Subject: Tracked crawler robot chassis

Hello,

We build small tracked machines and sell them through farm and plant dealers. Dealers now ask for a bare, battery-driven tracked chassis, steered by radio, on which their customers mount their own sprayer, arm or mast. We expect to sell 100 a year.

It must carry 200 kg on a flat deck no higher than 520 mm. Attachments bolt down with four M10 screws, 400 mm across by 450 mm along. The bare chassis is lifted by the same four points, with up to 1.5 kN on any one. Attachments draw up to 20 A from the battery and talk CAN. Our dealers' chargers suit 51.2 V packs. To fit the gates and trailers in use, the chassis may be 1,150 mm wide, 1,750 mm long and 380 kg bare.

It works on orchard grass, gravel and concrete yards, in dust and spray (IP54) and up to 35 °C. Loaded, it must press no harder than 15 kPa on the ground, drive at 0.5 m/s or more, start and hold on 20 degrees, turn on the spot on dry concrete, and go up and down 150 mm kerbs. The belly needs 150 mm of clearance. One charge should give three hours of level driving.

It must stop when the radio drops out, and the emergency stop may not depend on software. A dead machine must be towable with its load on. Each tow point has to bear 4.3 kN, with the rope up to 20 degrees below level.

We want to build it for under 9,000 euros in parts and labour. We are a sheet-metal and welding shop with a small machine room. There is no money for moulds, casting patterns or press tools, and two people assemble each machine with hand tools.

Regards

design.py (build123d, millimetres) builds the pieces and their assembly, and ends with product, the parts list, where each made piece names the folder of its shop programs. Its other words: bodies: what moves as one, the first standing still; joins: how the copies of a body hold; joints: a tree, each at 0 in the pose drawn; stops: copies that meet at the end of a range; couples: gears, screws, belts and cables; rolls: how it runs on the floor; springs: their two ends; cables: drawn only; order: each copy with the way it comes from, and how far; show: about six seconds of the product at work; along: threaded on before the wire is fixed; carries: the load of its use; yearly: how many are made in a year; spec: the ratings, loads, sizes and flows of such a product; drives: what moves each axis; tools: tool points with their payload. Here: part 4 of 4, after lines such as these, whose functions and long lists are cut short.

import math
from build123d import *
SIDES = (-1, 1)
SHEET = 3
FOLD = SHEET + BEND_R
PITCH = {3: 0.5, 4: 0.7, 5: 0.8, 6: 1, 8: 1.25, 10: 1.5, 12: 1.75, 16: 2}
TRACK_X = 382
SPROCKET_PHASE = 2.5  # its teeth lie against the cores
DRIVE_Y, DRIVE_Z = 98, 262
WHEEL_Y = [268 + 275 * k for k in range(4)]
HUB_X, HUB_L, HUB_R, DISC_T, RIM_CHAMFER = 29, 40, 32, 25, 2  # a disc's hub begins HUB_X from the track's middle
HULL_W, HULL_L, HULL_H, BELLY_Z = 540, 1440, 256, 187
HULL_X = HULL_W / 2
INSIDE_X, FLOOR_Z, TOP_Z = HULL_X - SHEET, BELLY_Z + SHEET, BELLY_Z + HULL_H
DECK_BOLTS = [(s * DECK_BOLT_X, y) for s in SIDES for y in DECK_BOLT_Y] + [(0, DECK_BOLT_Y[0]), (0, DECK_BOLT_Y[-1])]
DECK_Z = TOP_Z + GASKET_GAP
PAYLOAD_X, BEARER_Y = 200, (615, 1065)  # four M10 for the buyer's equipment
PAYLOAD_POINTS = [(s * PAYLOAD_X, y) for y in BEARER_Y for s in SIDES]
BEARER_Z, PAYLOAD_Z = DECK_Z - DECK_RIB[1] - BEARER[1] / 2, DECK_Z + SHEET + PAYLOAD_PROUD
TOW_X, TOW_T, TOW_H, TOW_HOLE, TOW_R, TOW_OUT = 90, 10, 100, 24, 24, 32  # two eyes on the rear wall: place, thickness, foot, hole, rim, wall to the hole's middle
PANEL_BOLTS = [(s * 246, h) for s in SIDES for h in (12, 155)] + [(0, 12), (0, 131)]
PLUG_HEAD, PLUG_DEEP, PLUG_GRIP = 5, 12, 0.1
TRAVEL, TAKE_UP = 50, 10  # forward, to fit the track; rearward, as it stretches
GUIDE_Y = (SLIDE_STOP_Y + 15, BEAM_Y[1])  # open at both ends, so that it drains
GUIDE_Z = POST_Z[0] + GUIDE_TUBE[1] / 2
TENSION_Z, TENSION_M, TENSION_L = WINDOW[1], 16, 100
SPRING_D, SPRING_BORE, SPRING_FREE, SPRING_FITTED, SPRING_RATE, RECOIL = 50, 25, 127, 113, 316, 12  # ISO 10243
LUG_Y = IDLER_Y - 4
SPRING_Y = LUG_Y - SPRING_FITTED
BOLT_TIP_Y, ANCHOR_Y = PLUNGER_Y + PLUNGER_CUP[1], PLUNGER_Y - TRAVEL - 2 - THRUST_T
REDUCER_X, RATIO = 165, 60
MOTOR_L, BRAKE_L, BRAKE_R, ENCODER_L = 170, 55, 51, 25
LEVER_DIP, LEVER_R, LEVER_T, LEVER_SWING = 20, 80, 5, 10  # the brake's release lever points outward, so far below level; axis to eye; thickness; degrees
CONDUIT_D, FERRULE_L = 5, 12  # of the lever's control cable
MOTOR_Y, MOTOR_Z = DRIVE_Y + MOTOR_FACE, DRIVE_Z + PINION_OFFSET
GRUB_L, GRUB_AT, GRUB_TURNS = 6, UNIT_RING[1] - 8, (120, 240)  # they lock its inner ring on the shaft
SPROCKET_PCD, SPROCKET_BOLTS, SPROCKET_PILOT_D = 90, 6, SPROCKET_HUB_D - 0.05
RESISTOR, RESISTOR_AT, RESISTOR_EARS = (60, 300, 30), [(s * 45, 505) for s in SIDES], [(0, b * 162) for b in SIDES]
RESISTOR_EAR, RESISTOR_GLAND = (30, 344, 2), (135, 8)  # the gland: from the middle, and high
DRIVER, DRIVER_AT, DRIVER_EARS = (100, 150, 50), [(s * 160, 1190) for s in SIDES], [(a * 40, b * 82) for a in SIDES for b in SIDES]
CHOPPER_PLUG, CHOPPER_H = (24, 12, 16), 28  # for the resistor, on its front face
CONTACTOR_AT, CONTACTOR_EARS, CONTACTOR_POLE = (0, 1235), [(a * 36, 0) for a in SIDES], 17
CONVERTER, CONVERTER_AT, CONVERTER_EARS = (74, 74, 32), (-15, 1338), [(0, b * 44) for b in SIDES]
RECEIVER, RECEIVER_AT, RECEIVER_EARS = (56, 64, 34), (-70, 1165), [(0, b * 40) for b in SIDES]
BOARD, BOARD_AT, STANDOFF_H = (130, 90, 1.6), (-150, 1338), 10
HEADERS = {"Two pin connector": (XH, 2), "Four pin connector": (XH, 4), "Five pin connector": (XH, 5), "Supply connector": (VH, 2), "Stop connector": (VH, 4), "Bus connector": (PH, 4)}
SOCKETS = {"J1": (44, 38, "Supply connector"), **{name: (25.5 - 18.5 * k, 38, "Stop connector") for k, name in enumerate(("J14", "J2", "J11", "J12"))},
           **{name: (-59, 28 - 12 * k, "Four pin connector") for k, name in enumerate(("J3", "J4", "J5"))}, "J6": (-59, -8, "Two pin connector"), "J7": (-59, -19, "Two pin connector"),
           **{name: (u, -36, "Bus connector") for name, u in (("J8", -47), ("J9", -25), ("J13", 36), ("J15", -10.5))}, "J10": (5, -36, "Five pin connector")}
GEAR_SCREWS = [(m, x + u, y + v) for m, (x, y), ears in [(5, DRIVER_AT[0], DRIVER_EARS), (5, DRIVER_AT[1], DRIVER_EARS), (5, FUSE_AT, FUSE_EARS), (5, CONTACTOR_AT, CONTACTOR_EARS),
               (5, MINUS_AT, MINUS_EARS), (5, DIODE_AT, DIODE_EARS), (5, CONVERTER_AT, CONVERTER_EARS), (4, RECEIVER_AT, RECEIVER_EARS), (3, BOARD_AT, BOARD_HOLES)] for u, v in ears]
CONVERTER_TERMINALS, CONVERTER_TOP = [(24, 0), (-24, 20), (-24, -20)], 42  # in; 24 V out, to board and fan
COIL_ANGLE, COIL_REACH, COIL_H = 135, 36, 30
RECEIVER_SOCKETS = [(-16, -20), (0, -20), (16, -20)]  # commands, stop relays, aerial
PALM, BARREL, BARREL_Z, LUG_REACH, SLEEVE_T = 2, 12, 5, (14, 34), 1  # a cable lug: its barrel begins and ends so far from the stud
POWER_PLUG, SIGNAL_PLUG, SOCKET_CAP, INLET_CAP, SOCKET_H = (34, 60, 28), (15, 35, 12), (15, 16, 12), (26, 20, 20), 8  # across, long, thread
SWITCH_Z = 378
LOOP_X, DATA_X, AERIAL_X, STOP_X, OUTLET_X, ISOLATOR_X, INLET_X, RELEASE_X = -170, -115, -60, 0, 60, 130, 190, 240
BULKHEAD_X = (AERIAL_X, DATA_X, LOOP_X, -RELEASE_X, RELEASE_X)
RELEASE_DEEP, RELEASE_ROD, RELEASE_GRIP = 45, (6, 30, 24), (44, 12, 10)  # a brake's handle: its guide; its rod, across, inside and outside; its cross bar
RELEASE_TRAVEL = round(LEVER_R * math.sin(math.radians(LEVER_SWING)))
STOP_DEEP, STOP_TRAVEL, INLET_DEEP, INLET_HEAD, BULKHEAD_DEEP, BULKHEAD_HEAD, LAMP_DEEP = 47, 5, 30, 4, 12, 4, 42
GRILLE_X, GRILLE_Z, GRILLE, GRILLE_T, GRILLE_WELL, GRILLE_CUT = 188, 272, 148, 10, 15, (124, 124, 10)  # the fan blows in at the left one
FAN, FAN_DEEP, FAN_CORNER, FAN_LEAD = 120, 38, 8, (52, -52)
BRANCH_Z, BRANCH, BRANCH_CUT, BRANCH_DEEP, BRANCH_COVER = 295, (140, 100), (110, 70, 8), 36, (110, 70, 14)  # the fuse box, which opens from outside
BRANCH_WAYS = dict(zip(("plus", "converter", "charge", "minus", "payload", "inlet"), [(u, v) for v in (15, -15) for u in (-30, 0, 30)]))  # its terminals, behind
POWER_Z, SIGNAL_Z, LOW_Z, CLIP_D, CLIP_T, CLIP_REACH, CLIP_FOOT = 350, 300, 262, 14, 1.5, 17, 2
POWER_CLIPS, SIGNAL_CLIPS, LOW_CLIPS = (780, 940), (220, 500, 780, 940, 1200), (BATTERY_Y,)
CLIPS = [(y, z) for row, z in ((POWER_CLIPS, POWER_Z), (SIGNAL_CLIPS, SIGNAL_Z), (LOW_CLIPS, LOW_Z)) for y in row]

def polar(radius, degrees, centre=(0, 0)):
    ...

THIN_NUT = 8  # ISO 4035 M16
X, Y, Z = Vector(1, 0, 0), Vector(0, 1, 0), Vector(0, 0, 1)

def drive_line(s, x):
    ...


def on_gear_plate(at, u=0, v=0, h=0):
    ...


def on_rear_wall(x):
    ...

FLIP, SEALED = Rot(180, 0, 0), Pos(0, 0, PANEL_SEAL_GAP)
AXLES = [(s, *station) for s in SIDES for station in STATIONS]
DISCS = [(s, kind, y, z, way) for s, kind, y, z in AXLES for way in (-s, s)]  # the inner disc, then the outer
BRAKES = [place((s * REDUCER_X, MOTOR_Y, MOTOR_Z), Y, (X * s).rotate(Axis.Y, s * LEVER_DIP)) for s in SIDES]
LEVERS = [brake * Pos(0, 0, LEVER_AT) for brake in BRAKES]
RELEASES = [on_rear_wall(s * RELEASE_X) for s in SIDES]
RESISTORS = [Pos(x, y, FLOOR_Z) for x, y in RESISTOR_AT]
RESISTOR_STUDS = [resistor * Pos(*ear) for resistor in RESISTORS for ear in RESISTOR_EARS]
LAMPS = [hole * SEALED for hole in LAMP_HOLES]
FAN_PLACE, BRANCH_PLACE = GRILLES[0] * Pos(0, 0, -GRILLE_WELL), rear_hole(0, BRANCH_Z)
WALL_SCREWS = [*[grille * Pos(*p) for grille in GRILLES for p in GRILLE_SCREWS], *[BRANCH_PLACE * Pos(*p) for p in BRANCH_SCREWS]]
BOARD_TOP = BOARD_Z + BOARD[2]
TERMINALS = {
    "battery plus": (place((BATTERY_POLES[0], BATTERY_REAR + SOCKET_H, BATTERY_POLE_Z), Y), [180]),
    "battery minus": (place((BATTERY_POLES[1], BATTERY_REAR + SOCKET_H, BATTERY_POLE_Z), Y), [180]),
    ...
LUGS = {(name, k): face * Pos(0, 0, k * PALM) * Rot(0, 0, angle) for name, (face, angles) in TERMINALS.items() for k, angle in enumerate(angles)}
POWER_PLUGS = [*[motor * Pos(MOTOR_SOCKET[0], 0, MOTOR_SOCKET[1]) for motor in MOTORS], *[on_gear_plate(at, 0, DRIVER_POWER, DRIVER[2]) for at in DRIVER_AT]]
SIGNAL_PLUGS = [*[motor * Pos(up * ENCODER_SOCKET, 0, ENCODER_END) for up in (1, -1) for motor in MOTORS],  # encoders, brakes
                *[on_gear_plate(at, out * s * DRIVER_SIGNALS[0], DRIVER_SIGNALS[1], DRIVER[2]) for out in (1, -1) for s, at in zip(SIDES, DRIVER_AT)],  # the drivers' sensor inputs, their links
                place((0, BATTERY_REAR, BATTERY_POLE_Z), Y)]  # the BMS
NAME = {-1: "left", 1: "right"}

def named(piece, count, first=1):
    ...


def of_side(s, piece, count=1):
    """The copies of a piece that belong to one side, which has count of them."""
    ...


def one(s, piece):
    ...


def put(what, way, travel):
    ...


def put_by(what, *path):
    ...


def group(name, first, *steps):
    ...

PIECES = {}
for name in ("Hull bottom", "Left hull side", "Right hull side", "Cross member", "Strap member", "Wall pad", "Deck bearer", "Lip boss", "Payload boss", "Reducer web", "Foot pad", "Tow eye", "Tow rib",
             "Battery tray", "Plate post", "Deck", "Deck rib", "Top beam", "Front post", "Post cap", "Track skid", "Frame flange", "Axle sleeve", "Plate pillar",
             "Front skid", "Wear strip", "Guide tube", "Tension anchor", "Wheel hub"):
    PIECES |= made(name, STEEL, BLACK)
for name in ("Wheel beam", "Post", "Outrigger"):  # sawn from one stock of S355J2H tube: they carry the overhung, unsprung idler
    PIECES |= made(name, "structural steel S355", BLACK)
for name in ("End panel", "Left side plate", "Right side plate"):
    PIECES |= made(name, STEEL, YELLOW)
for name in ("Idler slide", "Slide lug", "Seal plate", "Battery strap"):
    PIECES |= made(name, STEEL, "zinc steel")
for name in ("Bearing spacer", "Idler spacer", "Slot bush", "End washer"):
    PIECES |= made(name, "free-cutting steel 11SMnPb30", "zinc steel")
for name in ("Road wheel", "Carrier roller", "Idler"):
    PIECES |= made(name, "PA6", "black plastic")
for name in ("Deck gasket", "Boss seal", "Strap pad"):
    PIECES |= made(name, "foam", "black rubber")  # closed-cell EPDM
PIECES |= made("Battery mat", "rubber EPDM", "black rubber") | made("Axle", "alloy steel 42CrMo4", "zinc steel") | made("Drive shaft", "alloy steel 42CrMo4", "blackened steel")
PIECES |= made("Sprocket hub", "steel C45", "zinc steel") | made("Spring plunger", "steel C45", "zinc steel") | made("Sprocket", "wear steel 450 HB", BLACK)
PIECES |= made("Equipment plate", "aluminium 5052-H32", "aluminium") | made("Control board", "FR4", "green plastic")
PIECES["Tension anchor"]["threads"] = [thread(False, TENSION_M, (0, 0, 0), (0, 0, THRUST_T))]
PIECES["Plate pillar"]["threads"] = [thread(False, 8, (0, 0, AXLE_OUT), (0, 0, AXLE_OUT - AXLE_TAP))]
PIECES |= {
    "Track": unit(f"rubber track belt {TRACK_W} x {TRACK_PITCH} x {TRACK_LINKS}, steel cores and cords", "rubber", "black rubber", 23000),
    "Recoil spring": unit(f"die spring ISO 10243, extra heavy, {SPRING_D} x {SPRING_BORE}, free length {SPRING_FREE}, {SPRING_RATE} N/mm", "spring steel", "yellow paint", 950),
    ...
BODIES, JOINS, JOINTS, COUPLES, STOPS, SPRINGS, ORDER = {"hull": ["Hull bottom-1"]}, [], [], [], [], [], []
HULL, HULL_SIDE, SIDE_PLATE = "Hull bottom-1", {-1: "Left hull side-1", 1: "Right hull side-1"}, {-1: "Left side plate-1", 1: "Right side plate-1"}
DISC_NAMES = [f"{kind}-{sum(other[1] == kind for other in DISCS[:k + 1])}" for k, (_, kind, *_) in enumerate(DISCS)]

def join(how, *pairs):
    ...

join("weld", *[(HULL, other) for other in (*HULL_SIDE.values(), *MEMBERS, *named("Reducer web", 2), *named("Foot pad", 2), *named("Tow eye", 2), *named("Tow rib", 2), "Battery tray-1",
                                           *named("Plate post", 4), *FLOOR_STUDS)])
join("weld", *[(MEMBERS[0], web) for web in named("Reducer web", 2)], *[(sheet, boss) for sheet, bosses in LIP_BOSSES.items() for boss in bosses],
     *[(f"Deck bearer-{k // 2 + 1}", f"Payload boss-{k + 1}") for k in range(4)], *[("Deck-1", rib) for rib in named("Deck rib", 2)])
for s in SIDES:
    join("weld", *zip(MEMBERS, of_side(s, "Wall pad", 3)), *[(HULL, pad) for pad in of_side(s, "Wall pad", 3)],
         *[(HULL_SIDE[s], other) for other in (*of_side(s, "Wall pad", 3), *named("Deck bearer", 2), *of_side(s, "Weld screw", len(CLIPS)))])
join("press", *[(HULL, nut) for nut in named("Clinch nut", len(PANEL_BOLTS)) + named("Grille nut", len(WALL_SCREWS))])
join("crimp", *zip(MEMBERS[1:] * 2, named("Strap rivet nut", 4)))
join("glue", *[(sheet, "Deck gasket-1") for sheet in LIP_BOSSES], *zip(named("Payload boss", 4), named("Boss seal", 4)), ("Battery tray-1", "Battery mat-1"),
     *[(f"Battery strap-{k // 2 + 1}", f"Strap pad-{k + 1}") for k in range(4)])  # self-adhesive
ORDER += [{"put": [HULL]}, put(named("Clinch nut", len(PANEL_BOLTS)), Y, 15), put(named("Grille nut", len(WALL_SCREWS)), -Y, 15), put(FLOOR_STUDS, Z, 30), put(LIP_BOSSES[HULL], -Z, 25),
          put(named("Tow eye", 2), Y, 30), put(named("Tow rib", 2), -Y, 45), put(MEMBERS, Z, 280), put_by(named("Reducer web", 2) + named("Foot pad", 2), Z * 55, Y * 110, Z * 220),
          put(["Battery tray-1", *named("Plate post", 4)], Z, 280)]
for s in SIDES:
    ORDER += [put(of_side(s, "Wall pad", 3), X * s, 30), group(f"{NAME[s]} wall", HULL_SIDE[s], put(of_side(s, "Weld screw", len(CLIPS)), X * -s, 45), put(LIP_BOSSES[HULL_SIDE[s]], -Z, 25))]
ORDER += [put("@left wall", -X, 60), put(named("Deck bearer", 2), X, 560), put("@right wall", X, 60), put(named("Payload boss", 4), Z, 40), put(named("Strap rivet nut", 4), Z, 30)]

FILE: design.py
# The track frames, each welded in a jig, then reamed and coated; plugs, stud and nipple follow. The guide tube is stitch welded on a mandrel.
for s in SIDES:
    side, beam, top, guide, slide = NAME[s], one(s, "Wheel beam"), one(s, "Top beam"), one(s, "Guide tube"), one(s, "Idler slide")
    lug, plunger, spring, cage = one(s, "Slide lug"), one(s, "Spring plunger"), one(s, "Recoil spring"), [of_side(s, piece, 3)[2] for piece in ("End washer", "End bolt")]
    posts, sleeves = [one(s, "Front post"), *of_side(s, "Post", 2)], of_side(s, "Axle sleeve", 5)
    caps, front_skid, strip = of_side(s, "Post cap", 2), one(s, "Front skid"), one(s, "Wear strip")
    join("weld", *[(beam, other) for other in (*posts, *sleeves[:4], guide, caps[1], strip)], *[(top, other) for other in (posts[0], sleeves[4], one(s, "Plate pillar"))], (guide, one(s, "Tension anchor")),
         (posts[2], caps[0]), (caps[0], one(s, "Track skid")), (caps[1], front_skid), (posts[0], front_skid),
         *zip(posts, of_side(s, "Outrigger", 3)), *zip(of_side(s, "Outrigger", 3), of_side(s, "Frame flange", 3)), (slide, lug))
    plugs, top_plugs = of_side(s, "Tube plug", 2), of_side(s, "Top beam plug", 2)
    join("press", *zip((beam, posts[1]), plugs), *[(top, plug) for plug in top_plugs])  # their ribs, which grip, are drawn as a plain shank
    ORDER += [group(f"{side} frame", beam, put(posts, Z, 30), put(top, Z, 30), put([*sleeves, one(s, "Plate pillar")], X * s, 80), put(guide, Z, 130), put([one(s, "Tension anchor"), caps[0]], Z, 30),
                    put(one(s, "Track skid"), Z, 30), put(caps[1], -Y, 30), put(front_skid, -Y, 30), put(strip, -Z, 30), put(of_side(s, "Outrigger", 3), X * -s, 30), put(of_side(s, "Frame flange", 3), X * -s, 30),
                    put(top_plugs[0], -Y, 30), put(top_plugs[1], Y, 30), put_by(plugs[0], Y * (PLUG_DEEP + 2), X * s * 70), put(plugs[1], Z, 30),
                    put([one(s, "Plate stud"), one(s, "Grease nipple")], X * s, 20)),
              group(f"{side} plunger", plunger, put(spring, Y, 150)),
              group(f"{side} slide", slide, put(lug, Z, 30), put(f"@{side} plunger", -Y, 40), put(cage[0], Y, 15), put(cage[1], Y, 35))]

    # The tension bolt pushes plunger, caged spring and idler out until the top run sags 5 to 10, and its nut locks it on the anchor; a ratchet ring spanner reaches both through the window.
    # Slide, bolt and slot go TAKE_UP further as the track stretches, but the ranges end at the new track as drawn
    bolt, nut = one(s, "Tension bolt"), one(s, "Tension nut")
    BODIES[f"{side} slide"] = [slide, lug, spring, *of_side(s, "Idler spacer", 2), of_side(s, "Axle", 6)[5], of_side(s, "Plate screw", 6)[5], one(s, "Slot bush")]
    BODIES[f"{side} plunger"], BODIES[f"{side} tension bolt"], BODIES[f"{side} lock nut"] = [plunger, *cage], [bolt], [nut]
    screw = {"type": "screw", "at": [s * TRACK_X, ANCHOR_Y, TENSION_Z], "axis": [0, 1, 0], "pitch": PITCH[TENSION_M]}
    degrees_a_mm, slackened = 360 / PITCH[TENSION_M], {f"{side} lock nut": -720}
    JOINTS += [{"name": f"{side} tension", "type": "slide", "on": "hull", "moves": f"{side} slide", "at": [s * TRACK_X, GUIDE_Y[1], GUIDE_Z], "axis": [0, 1, 0], "range": [-TRAVEL, 0],
                "after": {**slackened, f"{side} tension bolt": -TRAVEL * degrees_a_mm}, "holds_by": [plunger, bolt]},
               {"name": f"{side} recoil", "type": "slide", "on": f"{side} slide", "moves": f"{side} plunger", "at": [s * TRACK_X, LUG_Y, TENSION_Z], "axis": [0, 1, 0], "range": [0, RECOIL]},
               {"name": f"{side} tension bolt", **screw, "on": "hull", "moves": f"{side} tension bolt", "range": [-(BOLT_TIP_Y - ANCHOR_Y + THIN_NUT + 1) * degrees_a_mm, 0], "comes_out": True,
                "after": slackened, "holds_by": [nut, one(s, "Tension anchor")]},
               {"name": f"{side} lock nut", **screw, "on": f"{side} tension bolt", "moves": f"{side} lock nut", "range": [(BOLT_TIP_Y - TENSION_L - ANCHOR_Y + THIN_NUT) * degrees_a_mm, 0]}]
    STOPS += [{"joint": f"{side} tension", "at": -TRAVEL, "between": [slide, posts[2]]}, {"joint": f"{side} tension bolt", "at": 0, "between": [bolt, plunger]},
              {"joint": f"{side} recoil", "at": 0, "between": [cage[0], lug]}, {"joint": f"{side} recoil", "at": RECOIL, "between": [plunger, lug]},
              {"joint": f"{side} lock nut", "at": 0, "between": [nut, one(s, "Tension anchor")]}]
    SPRINGS += [{"copy": spring, "from": [f"{side} plunger", [s * TRACK_X, SPRING_Y, TENSION_Z]], "to": [f"{side} slide", [s * TRACK_X, LUG_Y, TENSION_Z]]}]

    shaft, rotor, pinion, wheel = (one(s, piece) for piece in ("Drive shaft", "Motor rotor", "Reducer pinion", "Reducer wheel"))
    BODIES[f"{side} sprocket"] = [shaft, wheel, *[one(s, piece) for piece in ("Sprocket", "Sprocket hub", "Reducer key", "Hub key", "Flange bearing inner ring")],
                                  *of_side(s, "Sprocket screw", SPROCKET_BOLTS), *of_side(s, "End washer", 3)[:2], *of_side(s, "End bolt", 3)[:2], *of_side(s, "Grub screw", 2)]
    BODIES[f"{side} rotor"] = [rotor, pinion, one(s, "Motor key")]
    JOINTS += [{"name": f"{side} drive", "type": "hinge", "on": "hull", "moves": f"{side} sprocket", "at": [s * TRACK_X, DRIVE_Y, DRIVE_Z], "axis": [1, 0, 0]},
               {"name": f"{side} rotor", "type": "hinge", "on": "hull", "moves": f"{side} rotor", "at": [s * REDUCER_X, MOTOR_Y, MOTOR_Z], "axis": [0, 1, 0]}]
    COUPLES += [{"follows": f"{side} rotor", "drive": f"{side} drive", "ratio": RATIO, "between": [pinion, wheel], "unit": True}]
    # The keys are tapped in. The seal's rim is oversize, but drawn size on size
    join("press", (one(s, "Seal plate"), one(s, "Shaft seal")), (rotor, one(s, "Motor key")), (shaft, one(s, "Reducer key")), (shaft, one(s, "Hub key")))

    # The brake is lifted from outside, whatever stands on the deck: a handle on the rear wall draws its lever back, with about 60 N. The lever's switch then keeps both drivers off.
    lever, handle, pivot = one(s, "Brake lever"), one(s, "Release handle"), Plane(LEVERS[s > 0])
    BODIES[f"{side} brake lever"], BODIES[f"{side} release"] = [lever], [handle]
    JOINTS += [{"name": f"{side} release", "type": "slide", "on": "hull", "moves": f"{side} release", "at": [s * RELEASE_X, HULL_L, SWITCH_Z], "axis": [0, 1, 0], "range": [0, RELEASE_TRAVEL],
                "holds_by": [handle, one(s, "Release guide")]},
               {"name": f"{side} brake lever", "type": "hinge", "on": "hull", "moves": f"{side} brake lever", "at": list(pivot.origin), "axis": list(-pivot.y_dir), "range": [0, LEVER_SWING]}]
    COUPLES += [{"follows": f"{side} brake lever", "drive": f"{side} release", "ratio": LEVER_SWING / RELEASE_TRAVEL, "cable": True}]

WHEEL_JOINTS = []
for k, ((s, kind, y, z, way), wheel) in enumerate(zip(DISCS, DISC_NAMES)):
    hub, outer, inner, spacer = f"Wheel hub-{k + 1}", named("Bearing outer ring", 2, 2 * k + 1), named("Bearing inner ring", 2, 2 * k + 1), f"Bearing spacer-{k + 1}"
    name = f"{NAME[s]} {'outer' if way == s else 'inner'} {kind.lower()}" + (f" {WHEEL_Y.index(y) + 1}" if kind == "Road wheel" else "")
    carrier = f"{NAME[s]} slide" if kind == "Idler" else "hull"
    BODIES[name] = [wheel, hub, *outer]
    BODIES[carrier] += [*inner, spacer] + ([f"Axle washer-{k // 2 + 1}", f"Axle nut-{k // 2 + 1}"] if way != s else [])
    JOINTS += [{"name": name, "type": "hinge", "on": carrier, "moves": name, "at": [s * TRACK_X + way * (HUB_X + HUB_L / 2), y, z], "axis": [1, 0, 0]}]
    COUPLES += [{"follows": name, "drive": f"{NAME[s]} drive", "between": [wheel, one(s, "Sprocket")], "belt": one(s, "Track")}]
    WHEEL_JOINTS += [name]
    join("press", (wheel, hub), (hub, outer[0]), (hub, outer[1]))
    ORDER += [group(name, wheel, put(hub, X * way, 45), put([outer[0], inner[0]], X * -way, 25), put(spacer, X * way, 35), put([outer[1], inner[1]], X * way, 25))]

for s in SIDES:
    side, out, (inner_spacer, outer_spacer) = NAME[s], X * s, of_side(s, "Idler spacer", 2)
    mine = [k for k, axle in enumerate(AXLES) if axle[0] == s]
    ORDER += [group(f"axle {k + 1}", f"Axle-{k + 1}", put(f"@{WHEEL_JOINTS[2 * k + 1]}", -out, 180), *([put(outer_spacer, -out, 135)] if k == mine[-1] else [])) for k in mine]
    ORDER += [group(f"{side} running gear", f"@{side} frame", put(f"@{side} slide", Y, 170), put(one(s, "Tension nut"), Z, 40), put_by(one(s, "Tension bolt"), Y * -92, out * 60),
                    *[put(f"@axle {k + 1}", out, 210) for k in mine], put(inner_spacer, -out, 95), *[put(f"@{WHEEL_JOINTS[2 * k]}", -out, 110) for k in mine],
                    put(of_side(s, "Axle washer", 6), -out, 45), put(of_side(s, "Axle nut", 6), -out, 45))]

# The flanged bearing and its seal plate float in the wall until the shaft is in; only then are they bolted.
for s in SIDES:
    side, out = NAME[s], X * s
    ORDER += [put(one(s, "Panel seal"), -Y, 15), put([one(s, "Lamp body"), one(s, "Lamp lens")], -Y, 60), put_by(one(s, "Panel nut"), Y * 42, out * -50, Y * 80, Z * 220),
              group(f"{side} seal", one(s, "Seal plate"), put([one(s, "Shaft seal"), one(s, "Plate O-ring")], out, 25)), put_by(f"@{side} seal", out * -0.5, Y * 20, out * -60, Y * 70, Z * 300),
              put([one(s, f"Flange bearing {part}") for part in ("housing", "outer ring", "inner ring")], out, 30),
              put(f"@{side} running gear", out, 60),
              *[put_by(of_side(s, piece, 12), out * -100, Z * 45, Y * -20, Z * 220) for piece in ("Frame O-ring", "Frame bolt")],
              *[put_by(of_side(s, piece, len(CLIPS)), out * -70, Y * 40, Z * 220) for piece in ("Cable clip", "Clip nut")]]
for s in SIDES:
    side, out = NAME[s], X * s
    washers, bolts = of_side(s, "End washer", 3), of_side(s, "End bolt", 3)
    ORDER += [put_by(of_side(s, "Foot O-ring", 4), Z * 20, Y * 80, Z * 260),
              put_by([one(s, f"Reducer {part}") for part in ("case", "wheel", "pinion")], out * 5, Y * 80, Z * 110, out * -4, Z * 170),
              put(of_side(s, "Foot bolt", 4), -Z, 35), put_by(of_side(s, "Web bolt", 4), out * -35, Y * 60, Z * 260),
              group(f"{side} motor", [*[one(s, f"Motor {part}") for part in ("case", "rotor", "brake", "encoder")], one(s, "Brake lever")], put(one(s, "Motor key"), Z, 15)),
              put_by(f"@{side} motor", Y * 60, Z * 5, out * -25, Y * 300, Z * 220), put_by(of_side(s, "Motor screw", 4), Y * 330, Z * 220),
              group(f"{side} shaft", one(s, "Drive shaft"), put([one(s, "Reducer key"), one(s, "Hub key")], Z.rotate(Axis.X, -SPROCKET_PHASE), 15)), put(f"@{side} shaft", out, 220),
              *[put_by(piece, out * -40, Y * 60, Z * 260) for piece in (washers[0], bolts[0])], put(of_side(s, "Bearing bolt", 4), out, 40),
              *[put(screw, Plane(drive_line(s, HULL_X) * Rot(0, 0, turn)).x_dir, 15) for screw, turn in zip(of_side(s, "Grub screw", 2), GRUB_TURNS)],
              group(f"{side} sprocket", one(s, "Sprocket hub"), put(one(s, "Sprocket"), out, 60), put(of_side(s, "Sprocket screw", SPROCKET_BOLTS), out, 40)), put(f"@{side} sprocket", out, 130),
              put(washers[1], out, 20), put(bolts[1], out, 35),
              {"put": [one(s, "Track")], "in_place": "wound"}]  # it is endless: with the idler drawn forward, it is levered on from the side

# The electrics
CONNECTORS = [copy for header in HEADERS for copy in named(header, sum(own == header for _, _, own in SOCKETS.values()))]
join("solder", *[("Control board-1", connector) for connector in CONNECTORS])
BODIES["stop button"], BODIES["isolator key"] = ["Stop button head-1"], ["Isolator key-1"]
JOINTS += [{"name": "stop button", "type": "slide", "on": "hull", "moves": "stop button", "at": [STOP_X, HULL_L, SWITCH_Z], "axis": [0, -1, 0], "range": [0, STOP_TRAVEL], "holds_by": ["Stop button head-1", "Stop button body-1"]},
           {"name": "isolator", "type": "hinge", "on": "hull", "moves": "isolator key", "at": [ISOLATOR_X, HULL_L, SWITCH_Z], "axis": [0, 1, 0], "range": [0, 90], "holds_by": ["Isolator key-1", "Isolator body-1"]}]
join("press", *zip(named("Terminal bolt", len(TERMINALS)), named("Terminal cap", len(TERMINALS))))


def connect(*terminals):
    """The steps that put lugs, bolt and cap on each of these terminals in turn."""
    steps = []
    for name in terminals:
        way, number = Plane(TERMINALS[name][0]).z_dir, list(TERMINALS).index(name) + 1
        steps += [put([f"Cable lug-{k + 1}", f"Lug sleeve-{k + 1}"], way, 25) for k, (at, _) in enumerate(LUGS) if at == name]
        steps += [put(f"{piece}-{number}", way, 25) for piece in ("Terminal bolt", "Terminal cap")]
    return steps


ORDER += [put_by(named("Brake resistor", 2), Z * 60, Y * -90, Z * 220), put(named("Resistor nut", len(RESISTOR_STUDS)), Z, 30),
          group("board", "Control board-1", put(CONNECTORS, Z, 20)),
          group("electrics", "Equipment plate-1", put([*named("Motor driver", 2), "Main fuse-1", "Contactor-1", "Minus post-1", "Charge diode-1", "Converter-1", "Receiver-1", *named("Standoff", 4)], Z, 90),
                put(named("Unit screw", sum(m == 5 for m, _, _ in GEAR_SCREWS)) + named("Receiver screw", 2), Z, 90), put("@board", Z, 90), put(named("Board screw", 4), Z, 30)),
          put("@electrics", Z, 260), put(named("Post screw", 4), Z, 30),
          put(["Grille-1", "Grille seal-1", "Filter mat-1", "Fan-1"], Y, 70), put(["Grille-2", "Grille seal-2", "Filter mat-2"], Y, 30),
          put(["Branch fuses-1", "Fuse cover-1", "Fuse box seal-1"], Y, 50), put(named("Grille screw", len(WALL_SCREWS)) + named("Cover screw", 2), Y, 25),
          put(named("Panel seal", 3, 3) + named("Bulkhead seal", len(BULKHEAD_X)), Y, 15), put(["Stop button body-1", "Stop button head-1"], Y, 30),
          put(["Charge inlet-1", "Payload socket-1", "Aerial-1", "Signal socket-1", "Loop socket-1"], Y, 45), put(["Inlet cap-1", "Socket cap-1", "Bridging plug-1"], Y, 15),
          *[put([one(s, "Release guide"), one(s, "Release handle")], Y, 60) for s in SIDES], *[put_by(nut, Y * -55, X * s * -30, Z * 130) for s, nut in zip(SIDES, named("Bulkhead nut", 2, 4))],
          put_by(named("Panel nut", 3, 3) + named("Bulkhead nut", 3), Y * -60, Z * 130), put_by("Stop button contacts-1", Y * -45, Z * 130),
          *[put_by(piece, Y * -65, Z * 130) for piece in ("Panel seal-6", "Isolator body-1")], put("Panel nut-6", Y, 25), put("Isolator key-1", Y, 25),
          put(named("Power plug", 2) + named("Signal plug", 4), Y, 15), put(named("Power plug", 2, 3) + named("Signal plug", 4, 5), Z, 15), *connect(*list(TERMINALS)[2:]),
          put("Battery mat-1", Z, 270), put("Battery-1", Z, 270)]
for k in (1, 2):
    ORDER += [group(f"strap {k}", f"Battery strap-{k}", put(named("Strap pad", 2, 2 * k - 1), -Z, 180)), put(f"@strap {k}", Z, 220)]
ORDER += [put(named("Strap bolt", 4), Z, 35), put(f"Signal plug-{len(SIGNAL_PLUGS)}", Y, 15), *connect(*list(TERMINALS)[:2])]

# The covers. They leave the sprockets open toward the front and the hull: the machine is driven from a distance, and worked on with the isolator off.
for s in SIDES:
    ORDER += [put(SIDE_PLATE[s], X * s, 50), put([one(s, "Slot bush"), *of_side(s, "Plate washer", 6)], X * s, 25), put([*of_side(s, "Plate screw", 6), one(s, "Stud nut")], X * s, 30)]
ORDER += [put("End panel-1", -Y, 30), put(named("Panel bolt", len(PANEL_BOLTS)), -Y, 20), put(["Deck gasket-1", *named("Boss seal", 4)], Z, 20),
          group("deck", "Deck-1", put(named("Deck rib", 2), -Z, 40)), put("@deck", Z, 50), put(named("Deck bolt", len(DECK_BOLTS)), Z, 30)]


def mouth(where, *point):
    """A cable's end at a point of a placed piece, leaving along its z."""
    return (where * Pos(*point)).position, Plane(where).z_dir


def at_lug(name, k=0):
    return (LUGS[name, k] * Pos(LUG_REACH[1], 0, BARREL_Z)).position, Plane(LUGS[name, k]).x_dir


def at_socket(name):
    u, v, header = SOCKETS[name]
    (_, pitch, _, _, offset, _, high), pins = HEADERS[header]
    return Vector(BOARD_AT[0] + u + pitch * (pins - 1) / 2, BOARD_AT[1] + v + offset, BOARD_TOP + high), Z


def behind_wall(x, deep, across=0):
    return mouth(on_rear_wall(x) * FLIP, across, 0, deep)


def in_clips(s, ys, z, across=0, up=0):
    """Points through the clips on one wall, going forward."""
    return [((s * (INSIDE_X - CLIP_FOOT - CLIP_D / 2 - CLIP_T - 0.1 + across), y + end, z + up), -Y) for y in sorted(ys, reverse=True) for end in (10, -10)]


def cable(d, colour, start, *way, ends=("hull", "hull")):
    *between, (end, out) = way
    bodies, points = [ends[0], *["hull"] * len(between), ends[1]], [start, *between, (end, -out)]
    return {"d": d, "finish": f"{colour} rubber", "through": [[body, [round(v, 2) for v in point], [round(v, 3) for v in Vector(heading).normalized()]] for body, (point, heading) in zip(bodies, points)]}


POWER_ENDS, SIGNAL_ENDS = [mouth(plug, 0, 0, POWER_PLUG[1]) for plug in POWER_PLUGS], [mouth(plug, 0, 0, SIGNAL_PLUG[1]) for plug in SIGNAL_PLUGS]
CONVERTER_ENDS = [mouth(on_gear_plate(CONVERTER_AT), u, v, CONVERTER_TOP) for u, v in CONVERTER_TERMINALS]
BRANCH_ENDS = {name: mouth(BRANCH_PLACE * FLIP, u, -v, BRANCH_DEEP) for name, (u, v) in BRANCH_WAYS.items()}
RECEIVER_ENDS = [mouth(on_gear_plate(RECEIVER_AT), u, v, RECEIVER[2] + SOCKET_H) for u, v in RECEIVER_SOCKETS]
COIL_END = mouth(on_gear_plate(CONTACTOR_AT) * Rot(0, 0, COIL_ANGLE) * Pos(COIL_REACH, 0, COIL_H) * Rot(0, 90, 0), 0, 0, 0)

# Supply rails
#   51.2 V  battery, 71 A at rated torque and 107 A for seconds: main fuse 100 A, isolator, contactor, both drivers; 16 mm2. The return is the minus post; the hull carries no current.
#   51.2 V  branch fuses, behind the isolator and changed from outside: converter 10 A, 2 x 1.5 mm2; payload socket 30 A, 2 x 4 mm2.
#   58.4 V  charger, 20 A: inlet, 2 x 4 mm2, its 30 A branch fuse, ideal diode, the battery's side of the isolator; 16 mm2. The pack is charged with the isolator off, and never feeds the inlet's pins.
#   24 V    converter, 5 A: fan 0.35 A; control board at J1, 2.5 A with both brakes off, through its 4 A fuse.
#   5 V     the board's regulator, 0.5 A: microcontroller, RS-485 and CAN.
# The stop circuit has two channels at 24 V, and neither needs the controller to open it. Each runs through the charge inlet's cap (J14), the stop button (J2), the receiver's stop relays (J11)
#   and the payload's loop (J12, bridged by a plug), so nothing drives while the charger is plugged in. The relays open at the transmitter's stop button and when the radio is lost.
#   The first feeds the contactor's coil and both brakes. Each coil is clamped at 27 V, so the brakes close in about 50 ms, or 30 mm at full speed.
#   The second comes from a short-proof switch, runs on through both brake levers' switches (J4, J5), and feeds the drivers' enable.
#   The controller reads both channels and the contactor's mirror contact, and doesn't start again unless all three have dropped.
# Braking: what a full or cold pack refuses goes into the resistors. Each chopper comes on at 59 V and takes up to 2.3 kW, a motor's peak; 20 degrees downhill with the payload give each 300 W.
# Loads and inputs
#   motors, 40 A and 60 A peak   each on its driver, by a screened 3 x 6 mm2 cable with size 28 plugs
#   brake resistors, 39 A peak   each on its driver's chopper, by a 2 x 2.5 mm2 silicone cable with a pair for the thermal switch, at which the controller stops the machine
#   Halls, encoder, thermistor   each motor's on its driver's sensor input, by an M12 cable
#   brakes, 1 A each             MOSFET outputs J4 (right) and J5 (left), by four-core M12 cables, with the levers' switches
#   contactor coil, 0.3 A        MOSFET output J3, with the mirror contact
#   lamps, 20 mA each            MOSFET output J6 (right) and J7 (left)
#   drivers' commands            RS-485 and enable from J8 (left) and J9 (right); they report volts, amps and the heat of motors and resistors
#   battery's BMS                RS-485 at J15, by an M12 cable: the controller slows the machine when the pack takes no charge, and warns before it is flat
#   receiver, 0.1 A              J10; its aerial by a coaxial lead
#   payload's computer           CAN at J13, behind a suppressor, brought out to the rear wall
#   fan                          on the converter: it runs while the isolator is on
# Level travel with the payload loses about 300 W, rated torque 810 W. The fan takes 20 W/K and the hull's walls 13, so the air inside is 9 K and 25 K warmer than outside.
CABLES = [
    cable(9, "red", at_lug("battery plus"), at_lug("fuse in")),
    cable(9, "red", at_lug("fuse out"), ((78, 1270, 256), (0.6, 1, 0.3)), ((135, 1345, 305), (0.4, 1, 0.4)), at_lug("isolator in")),
    cable(9, "red", at_lug("isolator out"), at_lug("contactor in")),
    cable(9, "black", at_lug("battery minus"), ((-35, 1050, 280), (0.5, 1, -0.1)), at_lug("minus", 2)),
    *[cable(8, "red", at_lug("contactor out", k), at_lug(f"{NAME[s]} plus")) for k, s in enumerate(SIDES)],
    *[cable(8, "black", at_lug("minus", k), at_lug(f"{NAME[s]} minus")) for k, s in enumerate(SIDES)],
    cable(8, "red", at_lug("contactor in", 1), BRANCH_ENDS["plus"]),
    cable(8, "black", at_lug("minus", 3), ((35, 1240, 305), (-0.3, 1, 0.2)), BRANCH_ENDS["minus"]),
    cable(7, "grey", BRANCH_ENDS["converter"], ((7, 1364, 280), (0.15, -1, 0)), CONVERTER_ENDS[0]),
    cable(9, "orange", BRANCH_ENDS["payload"], ((30, 1360, 345), (0.7, 0, 0.7)), behind_wall(OUTLET_X, INLET_DEEP)),
    cable(9, "orange", BRANCH_ENDS["inlet"], ((110, 1340, 355), (1, 0, 0.4)), behind_wall(INLET_X, INLET_DEEP, -4)),
    cable(8, "red", BRANCH_ENDS["charge"], at_lug("diode in")),
    cable(8, "red", at_lug("diode out"), ((225, 1350, 305), (0, 0.7, 0.7)), at_lug("isolator in", 1)),
    cable(5, "grey", CONVERTER_ENDS[1], ((-72, 1366, 285), (-1, 0.2, 0)), at_socket("J1")),
    cable(4, "black", CONVERTER_ENDS[2], ((-90, 1340, 305), (-1, 0.4, 0.3)), mouth(FAN_PLACE * FLIP, FAN_LEAD[0], -FAN_LEAD[1], FAN_DEEP)),
    cable(5, "yellow", at_socket("J14"), ((-75, 1340, 355), (1, -0.4, 0.6)), ((140, 1325, 392), X), behind_wall(INLET_X, INLET_DEEP, 5)),
    cable(5, "yellow", at_socket("J2"), ((-105, 1378, 360), (0.7, -0.2, 1)), ((-35, 1356, 390), (1, 0.2, 0)), behind_wall(STOP_X, STOP_DEEP, 5)),
    cable(5, "yellow", at_socket("J11"), ((-140, 1330, 335), (0.2, -1, 0.2)), ((-80, 1185, 320), (0.3, -1, -0.4)), RECEIVER_ENDS[1]),
    cable(5, "yellow", at_socket("J12"), ((-172, 1374, 335), Z), behind_wall(LOOP_X, BULKHEAD_DEEP)),
    cable(5, "blue", at_socket("J13"), ((-113, 1345, 365), (0, 1, 0.6)), behind_wall(DATA_X, BULKHEAD_DEEP)),
    cable(4, "grey", at_socket("J3"), ((-160, 1340, 280), (1, -0.6, 0)), ((-70, 1290, 256), (1, -0.6, -0.3)), COIL_END),
    cable(4, "grey", at_socket("J10"), ((-125, 1255, 305), (0.3, -1, 0.1)), ((-95, 1180, 302), (0.3, -1, -0.2)), RECEIVER_ENDS[0]),
    cable(3, "black", RECEIVER_ENDS[2], ((-55, 1210, 350), (0, 1, 0.3)), behind_wall(AERIAL_X, BULKHEAD_DEEP)),
    cable(5, "blue", at_socket("J8"), ((-170, 1260, 320), (0.3, -1, 0.3)), ((-145, 1205, 338), (0.4, -1, 0)), SIGNAL_ENDS[6]),
    cable(5, "blue", at_socket("J9"), ((-120, 1280, 315), (1, -0.4, 0.2)), ((95, 1190, 340), (1, -0.4, 0)), SIGNAL_ENDS[7]),
    cable(5, "blue", at_socket("J15"), ((-150, 1298, 310), (0.2, -0.3, 1)), ((-115, 1220, 362), (0.5, -1, 0.1)), SIGNAL_ENDS[8]),
]
for k, s in enumerate(SIDES):
    x = s * (INSIDE_X - CLIP_FOOT - 9)
    brake_lead = [((-160, 1320, 345), (1, -0.3, 0)), ((190, 1305, 330), X), ((x - 3, 1245, 300), -Y)] if s > 0 else [((-232, 1320, 290), (-0.6, -1, 0.2))]
    lamp_lead = [((-165, 1312, 352), (1, -0.1, 0)), ((190, 1312, 335), X), ((x + 3, 1250, 301), -Y)] if s > 0 else [((-240, 1295, 275), (-0.8, -1, 0.3))]
    CABLES += [cable(13.5, "orange", POWER_ENDS[2 + k], ((s * 200, 1095, 378), (s, -1, 0)), *in_clips(s, POWER_CLIPS, POWER_Z), POWER_ENDS[k]),
               cable(7, "green", SIGNAL_ENDS[4 + k], ((s * 212, 1145, 330), (0.6 * s, -1, 0)), *in_clips(s, POWER_CLIPS, SIGNAL_Z, 0, 3.3), SIGNAL_ENDS[k]),
               cable(5, "grey", at_socket("J4" if s > 0 else "J5"), *brake_lead, *in_clips(s, SIGNAL_CLIPS[2:], SIGNAL_Z, -2.4, -3.3), SIGNAL_ENDS[2 + k]),
               cable(4, "black", at_socket("J6" if s > 0 else "J7"), *lamp_lead, *in_clips(s, SIGNAL_CLIPS, SIGNAL_Z, 2.6, -3.2), ((s * 237, 145, 303), -Y), mouth(LAMPS[k] * FLIP, 0, 0, LAMP_DEEP)),
               cable(7, "white", mouth(on_gear_plate(DRIVER_AT[k], 0, -DRIVER[1] / 2, CHOPPER_H) * Rot(90, 0, 0), 0, 0, CHOPPER_PLUG[1]), ((s * 232, 970, 255), (0.15 * s, -1, 0)),
                     *in_clips(s, LOW_CLIPS, LOW_Z, 0, -3), ((s * 230, 755, 255), (-0.4 * s, -1, 0)), ((s * 100, 660, 258), (-s, -0.45, 0)), mouth(RESISTORS[k], 0, RESISTOR_GLAND[0], RESISTOR[2] + RESISTOR_GLAND[1])),
               # The brake's control cable; its bare wire at both ends is drawn as thick as the conduit
               cable(CONDUIT_D, "black", mouth(RELEASES[k] * FLIP, 0, 0, RELEASE_ROD[1]), mouth(RELEASES[k] * FLIP, 0, 0, RELEASE_DEEP), ((s * 236, 1190, 295), (0, -1, -0.5)), ((s * 238, 990, 266), -Y),
                     *in_clips(s, LOW_CLIPS, LOW_Z, 0, 4), ((s * 240, 740, 266), -Y), mouth(BRAKES[k] * Pos(LEVER_R, 0, MOTOR_L + BRAKE_L + FERRULE_L) * FLIP, 0, 0, 0), mouth(LEVERS[k], LEVER_R, 0, LEVER_T / 2),
                     ends=(f"{NAME[s]} release", f"{NAME[s]} brake lever"))]

DRIVES = [{"joint": f"{NAME[s]} drive", "by": [one(s, "Motor case"), one(s, "Motor rotor")], "rated": 265, "peak": 395, "speed": 300, "brake": True} for s in SIDES]
PAYLOAD_KG, DECK_MIDDLE = 200, [0, sum(BEARER_Y) / 2, DECK_Z + SHEET]
HOIST_N, TOW_N, TOW_DIP = 1500, 4300, 20  # on each front boss; on one eye, dragging the loaded machine with its brakes on, and the rope's slope

product = {
    "name": "Tracked crawler robot chassis",
    "yearly": 100,
    "pieces": PIECES,
    "bodies": BODIES,
    "joins": JOINS,
    "joints": JOINTS,
    "stops": STOPS,
    "couples": COUPLES,
    "springs": SPRINGS,
    "rolls": {"along": [0, -1, 0], "wheels": [[WHEEL_JOINTS[k], DISC_NAMES[k]] for k in (0, len(DISCS) // 2)], "driven_by": WHEEL_JOINTS[0]},
    "drives": DRIVES,
    "tools": [{"on": "Deck-1", "at": DECK_MIDDLE, "payload_kg": PAYLOAD_KG}],
    "carries": [{"on": named("Payload boss", 4), "newtons": 9.81 * PAYLOAD_KG}],
    "cables": CABLES,
    "order": ORDER,
    "show": [{"move": {"left drive": 540, "right drive": 540}, "seconds": 3}, {"move": {"left drive": 0, "right drive": 0}, "seconds": 3}],
    "spec": {"grams": 300000, "volts": 51.2, "watts": 3000, "ip": 54,
             "flows": [{"of": "air", "bar": 0.001, "in": [-GRILLE_X, HULL_L - GRILLE_WELL + 1, GRILLE_Z + FAN / 3], "out": [GRILLE_X, HULL_L - GRILLE_WELL + 1, GRILLE_Z], "bore": 6}],  # behind the two mats
             "loads": [{"on": "Deck-1", "newtons": 9.81 * PAYLOAD_KG, "way": [0, 0, -1], "at": DECK_MIDDLE},
                       {"on": "Payload boss-1", "newtons": HOIST_N, "way": [0, 0, 1], "at": [*PAYLOAD_POINTS[0], PAYLOAD_Z]},
                       {"on": "Tow eye-1", "newtons": TOW_N, "way": [0, *polar(1, -TOW_DIP)], "at": [-TOW_X, HULL_L + TOW_OUT + TOW_HOLE / 2, BELLY_Z + FOLD + TOW_R]}]},
}
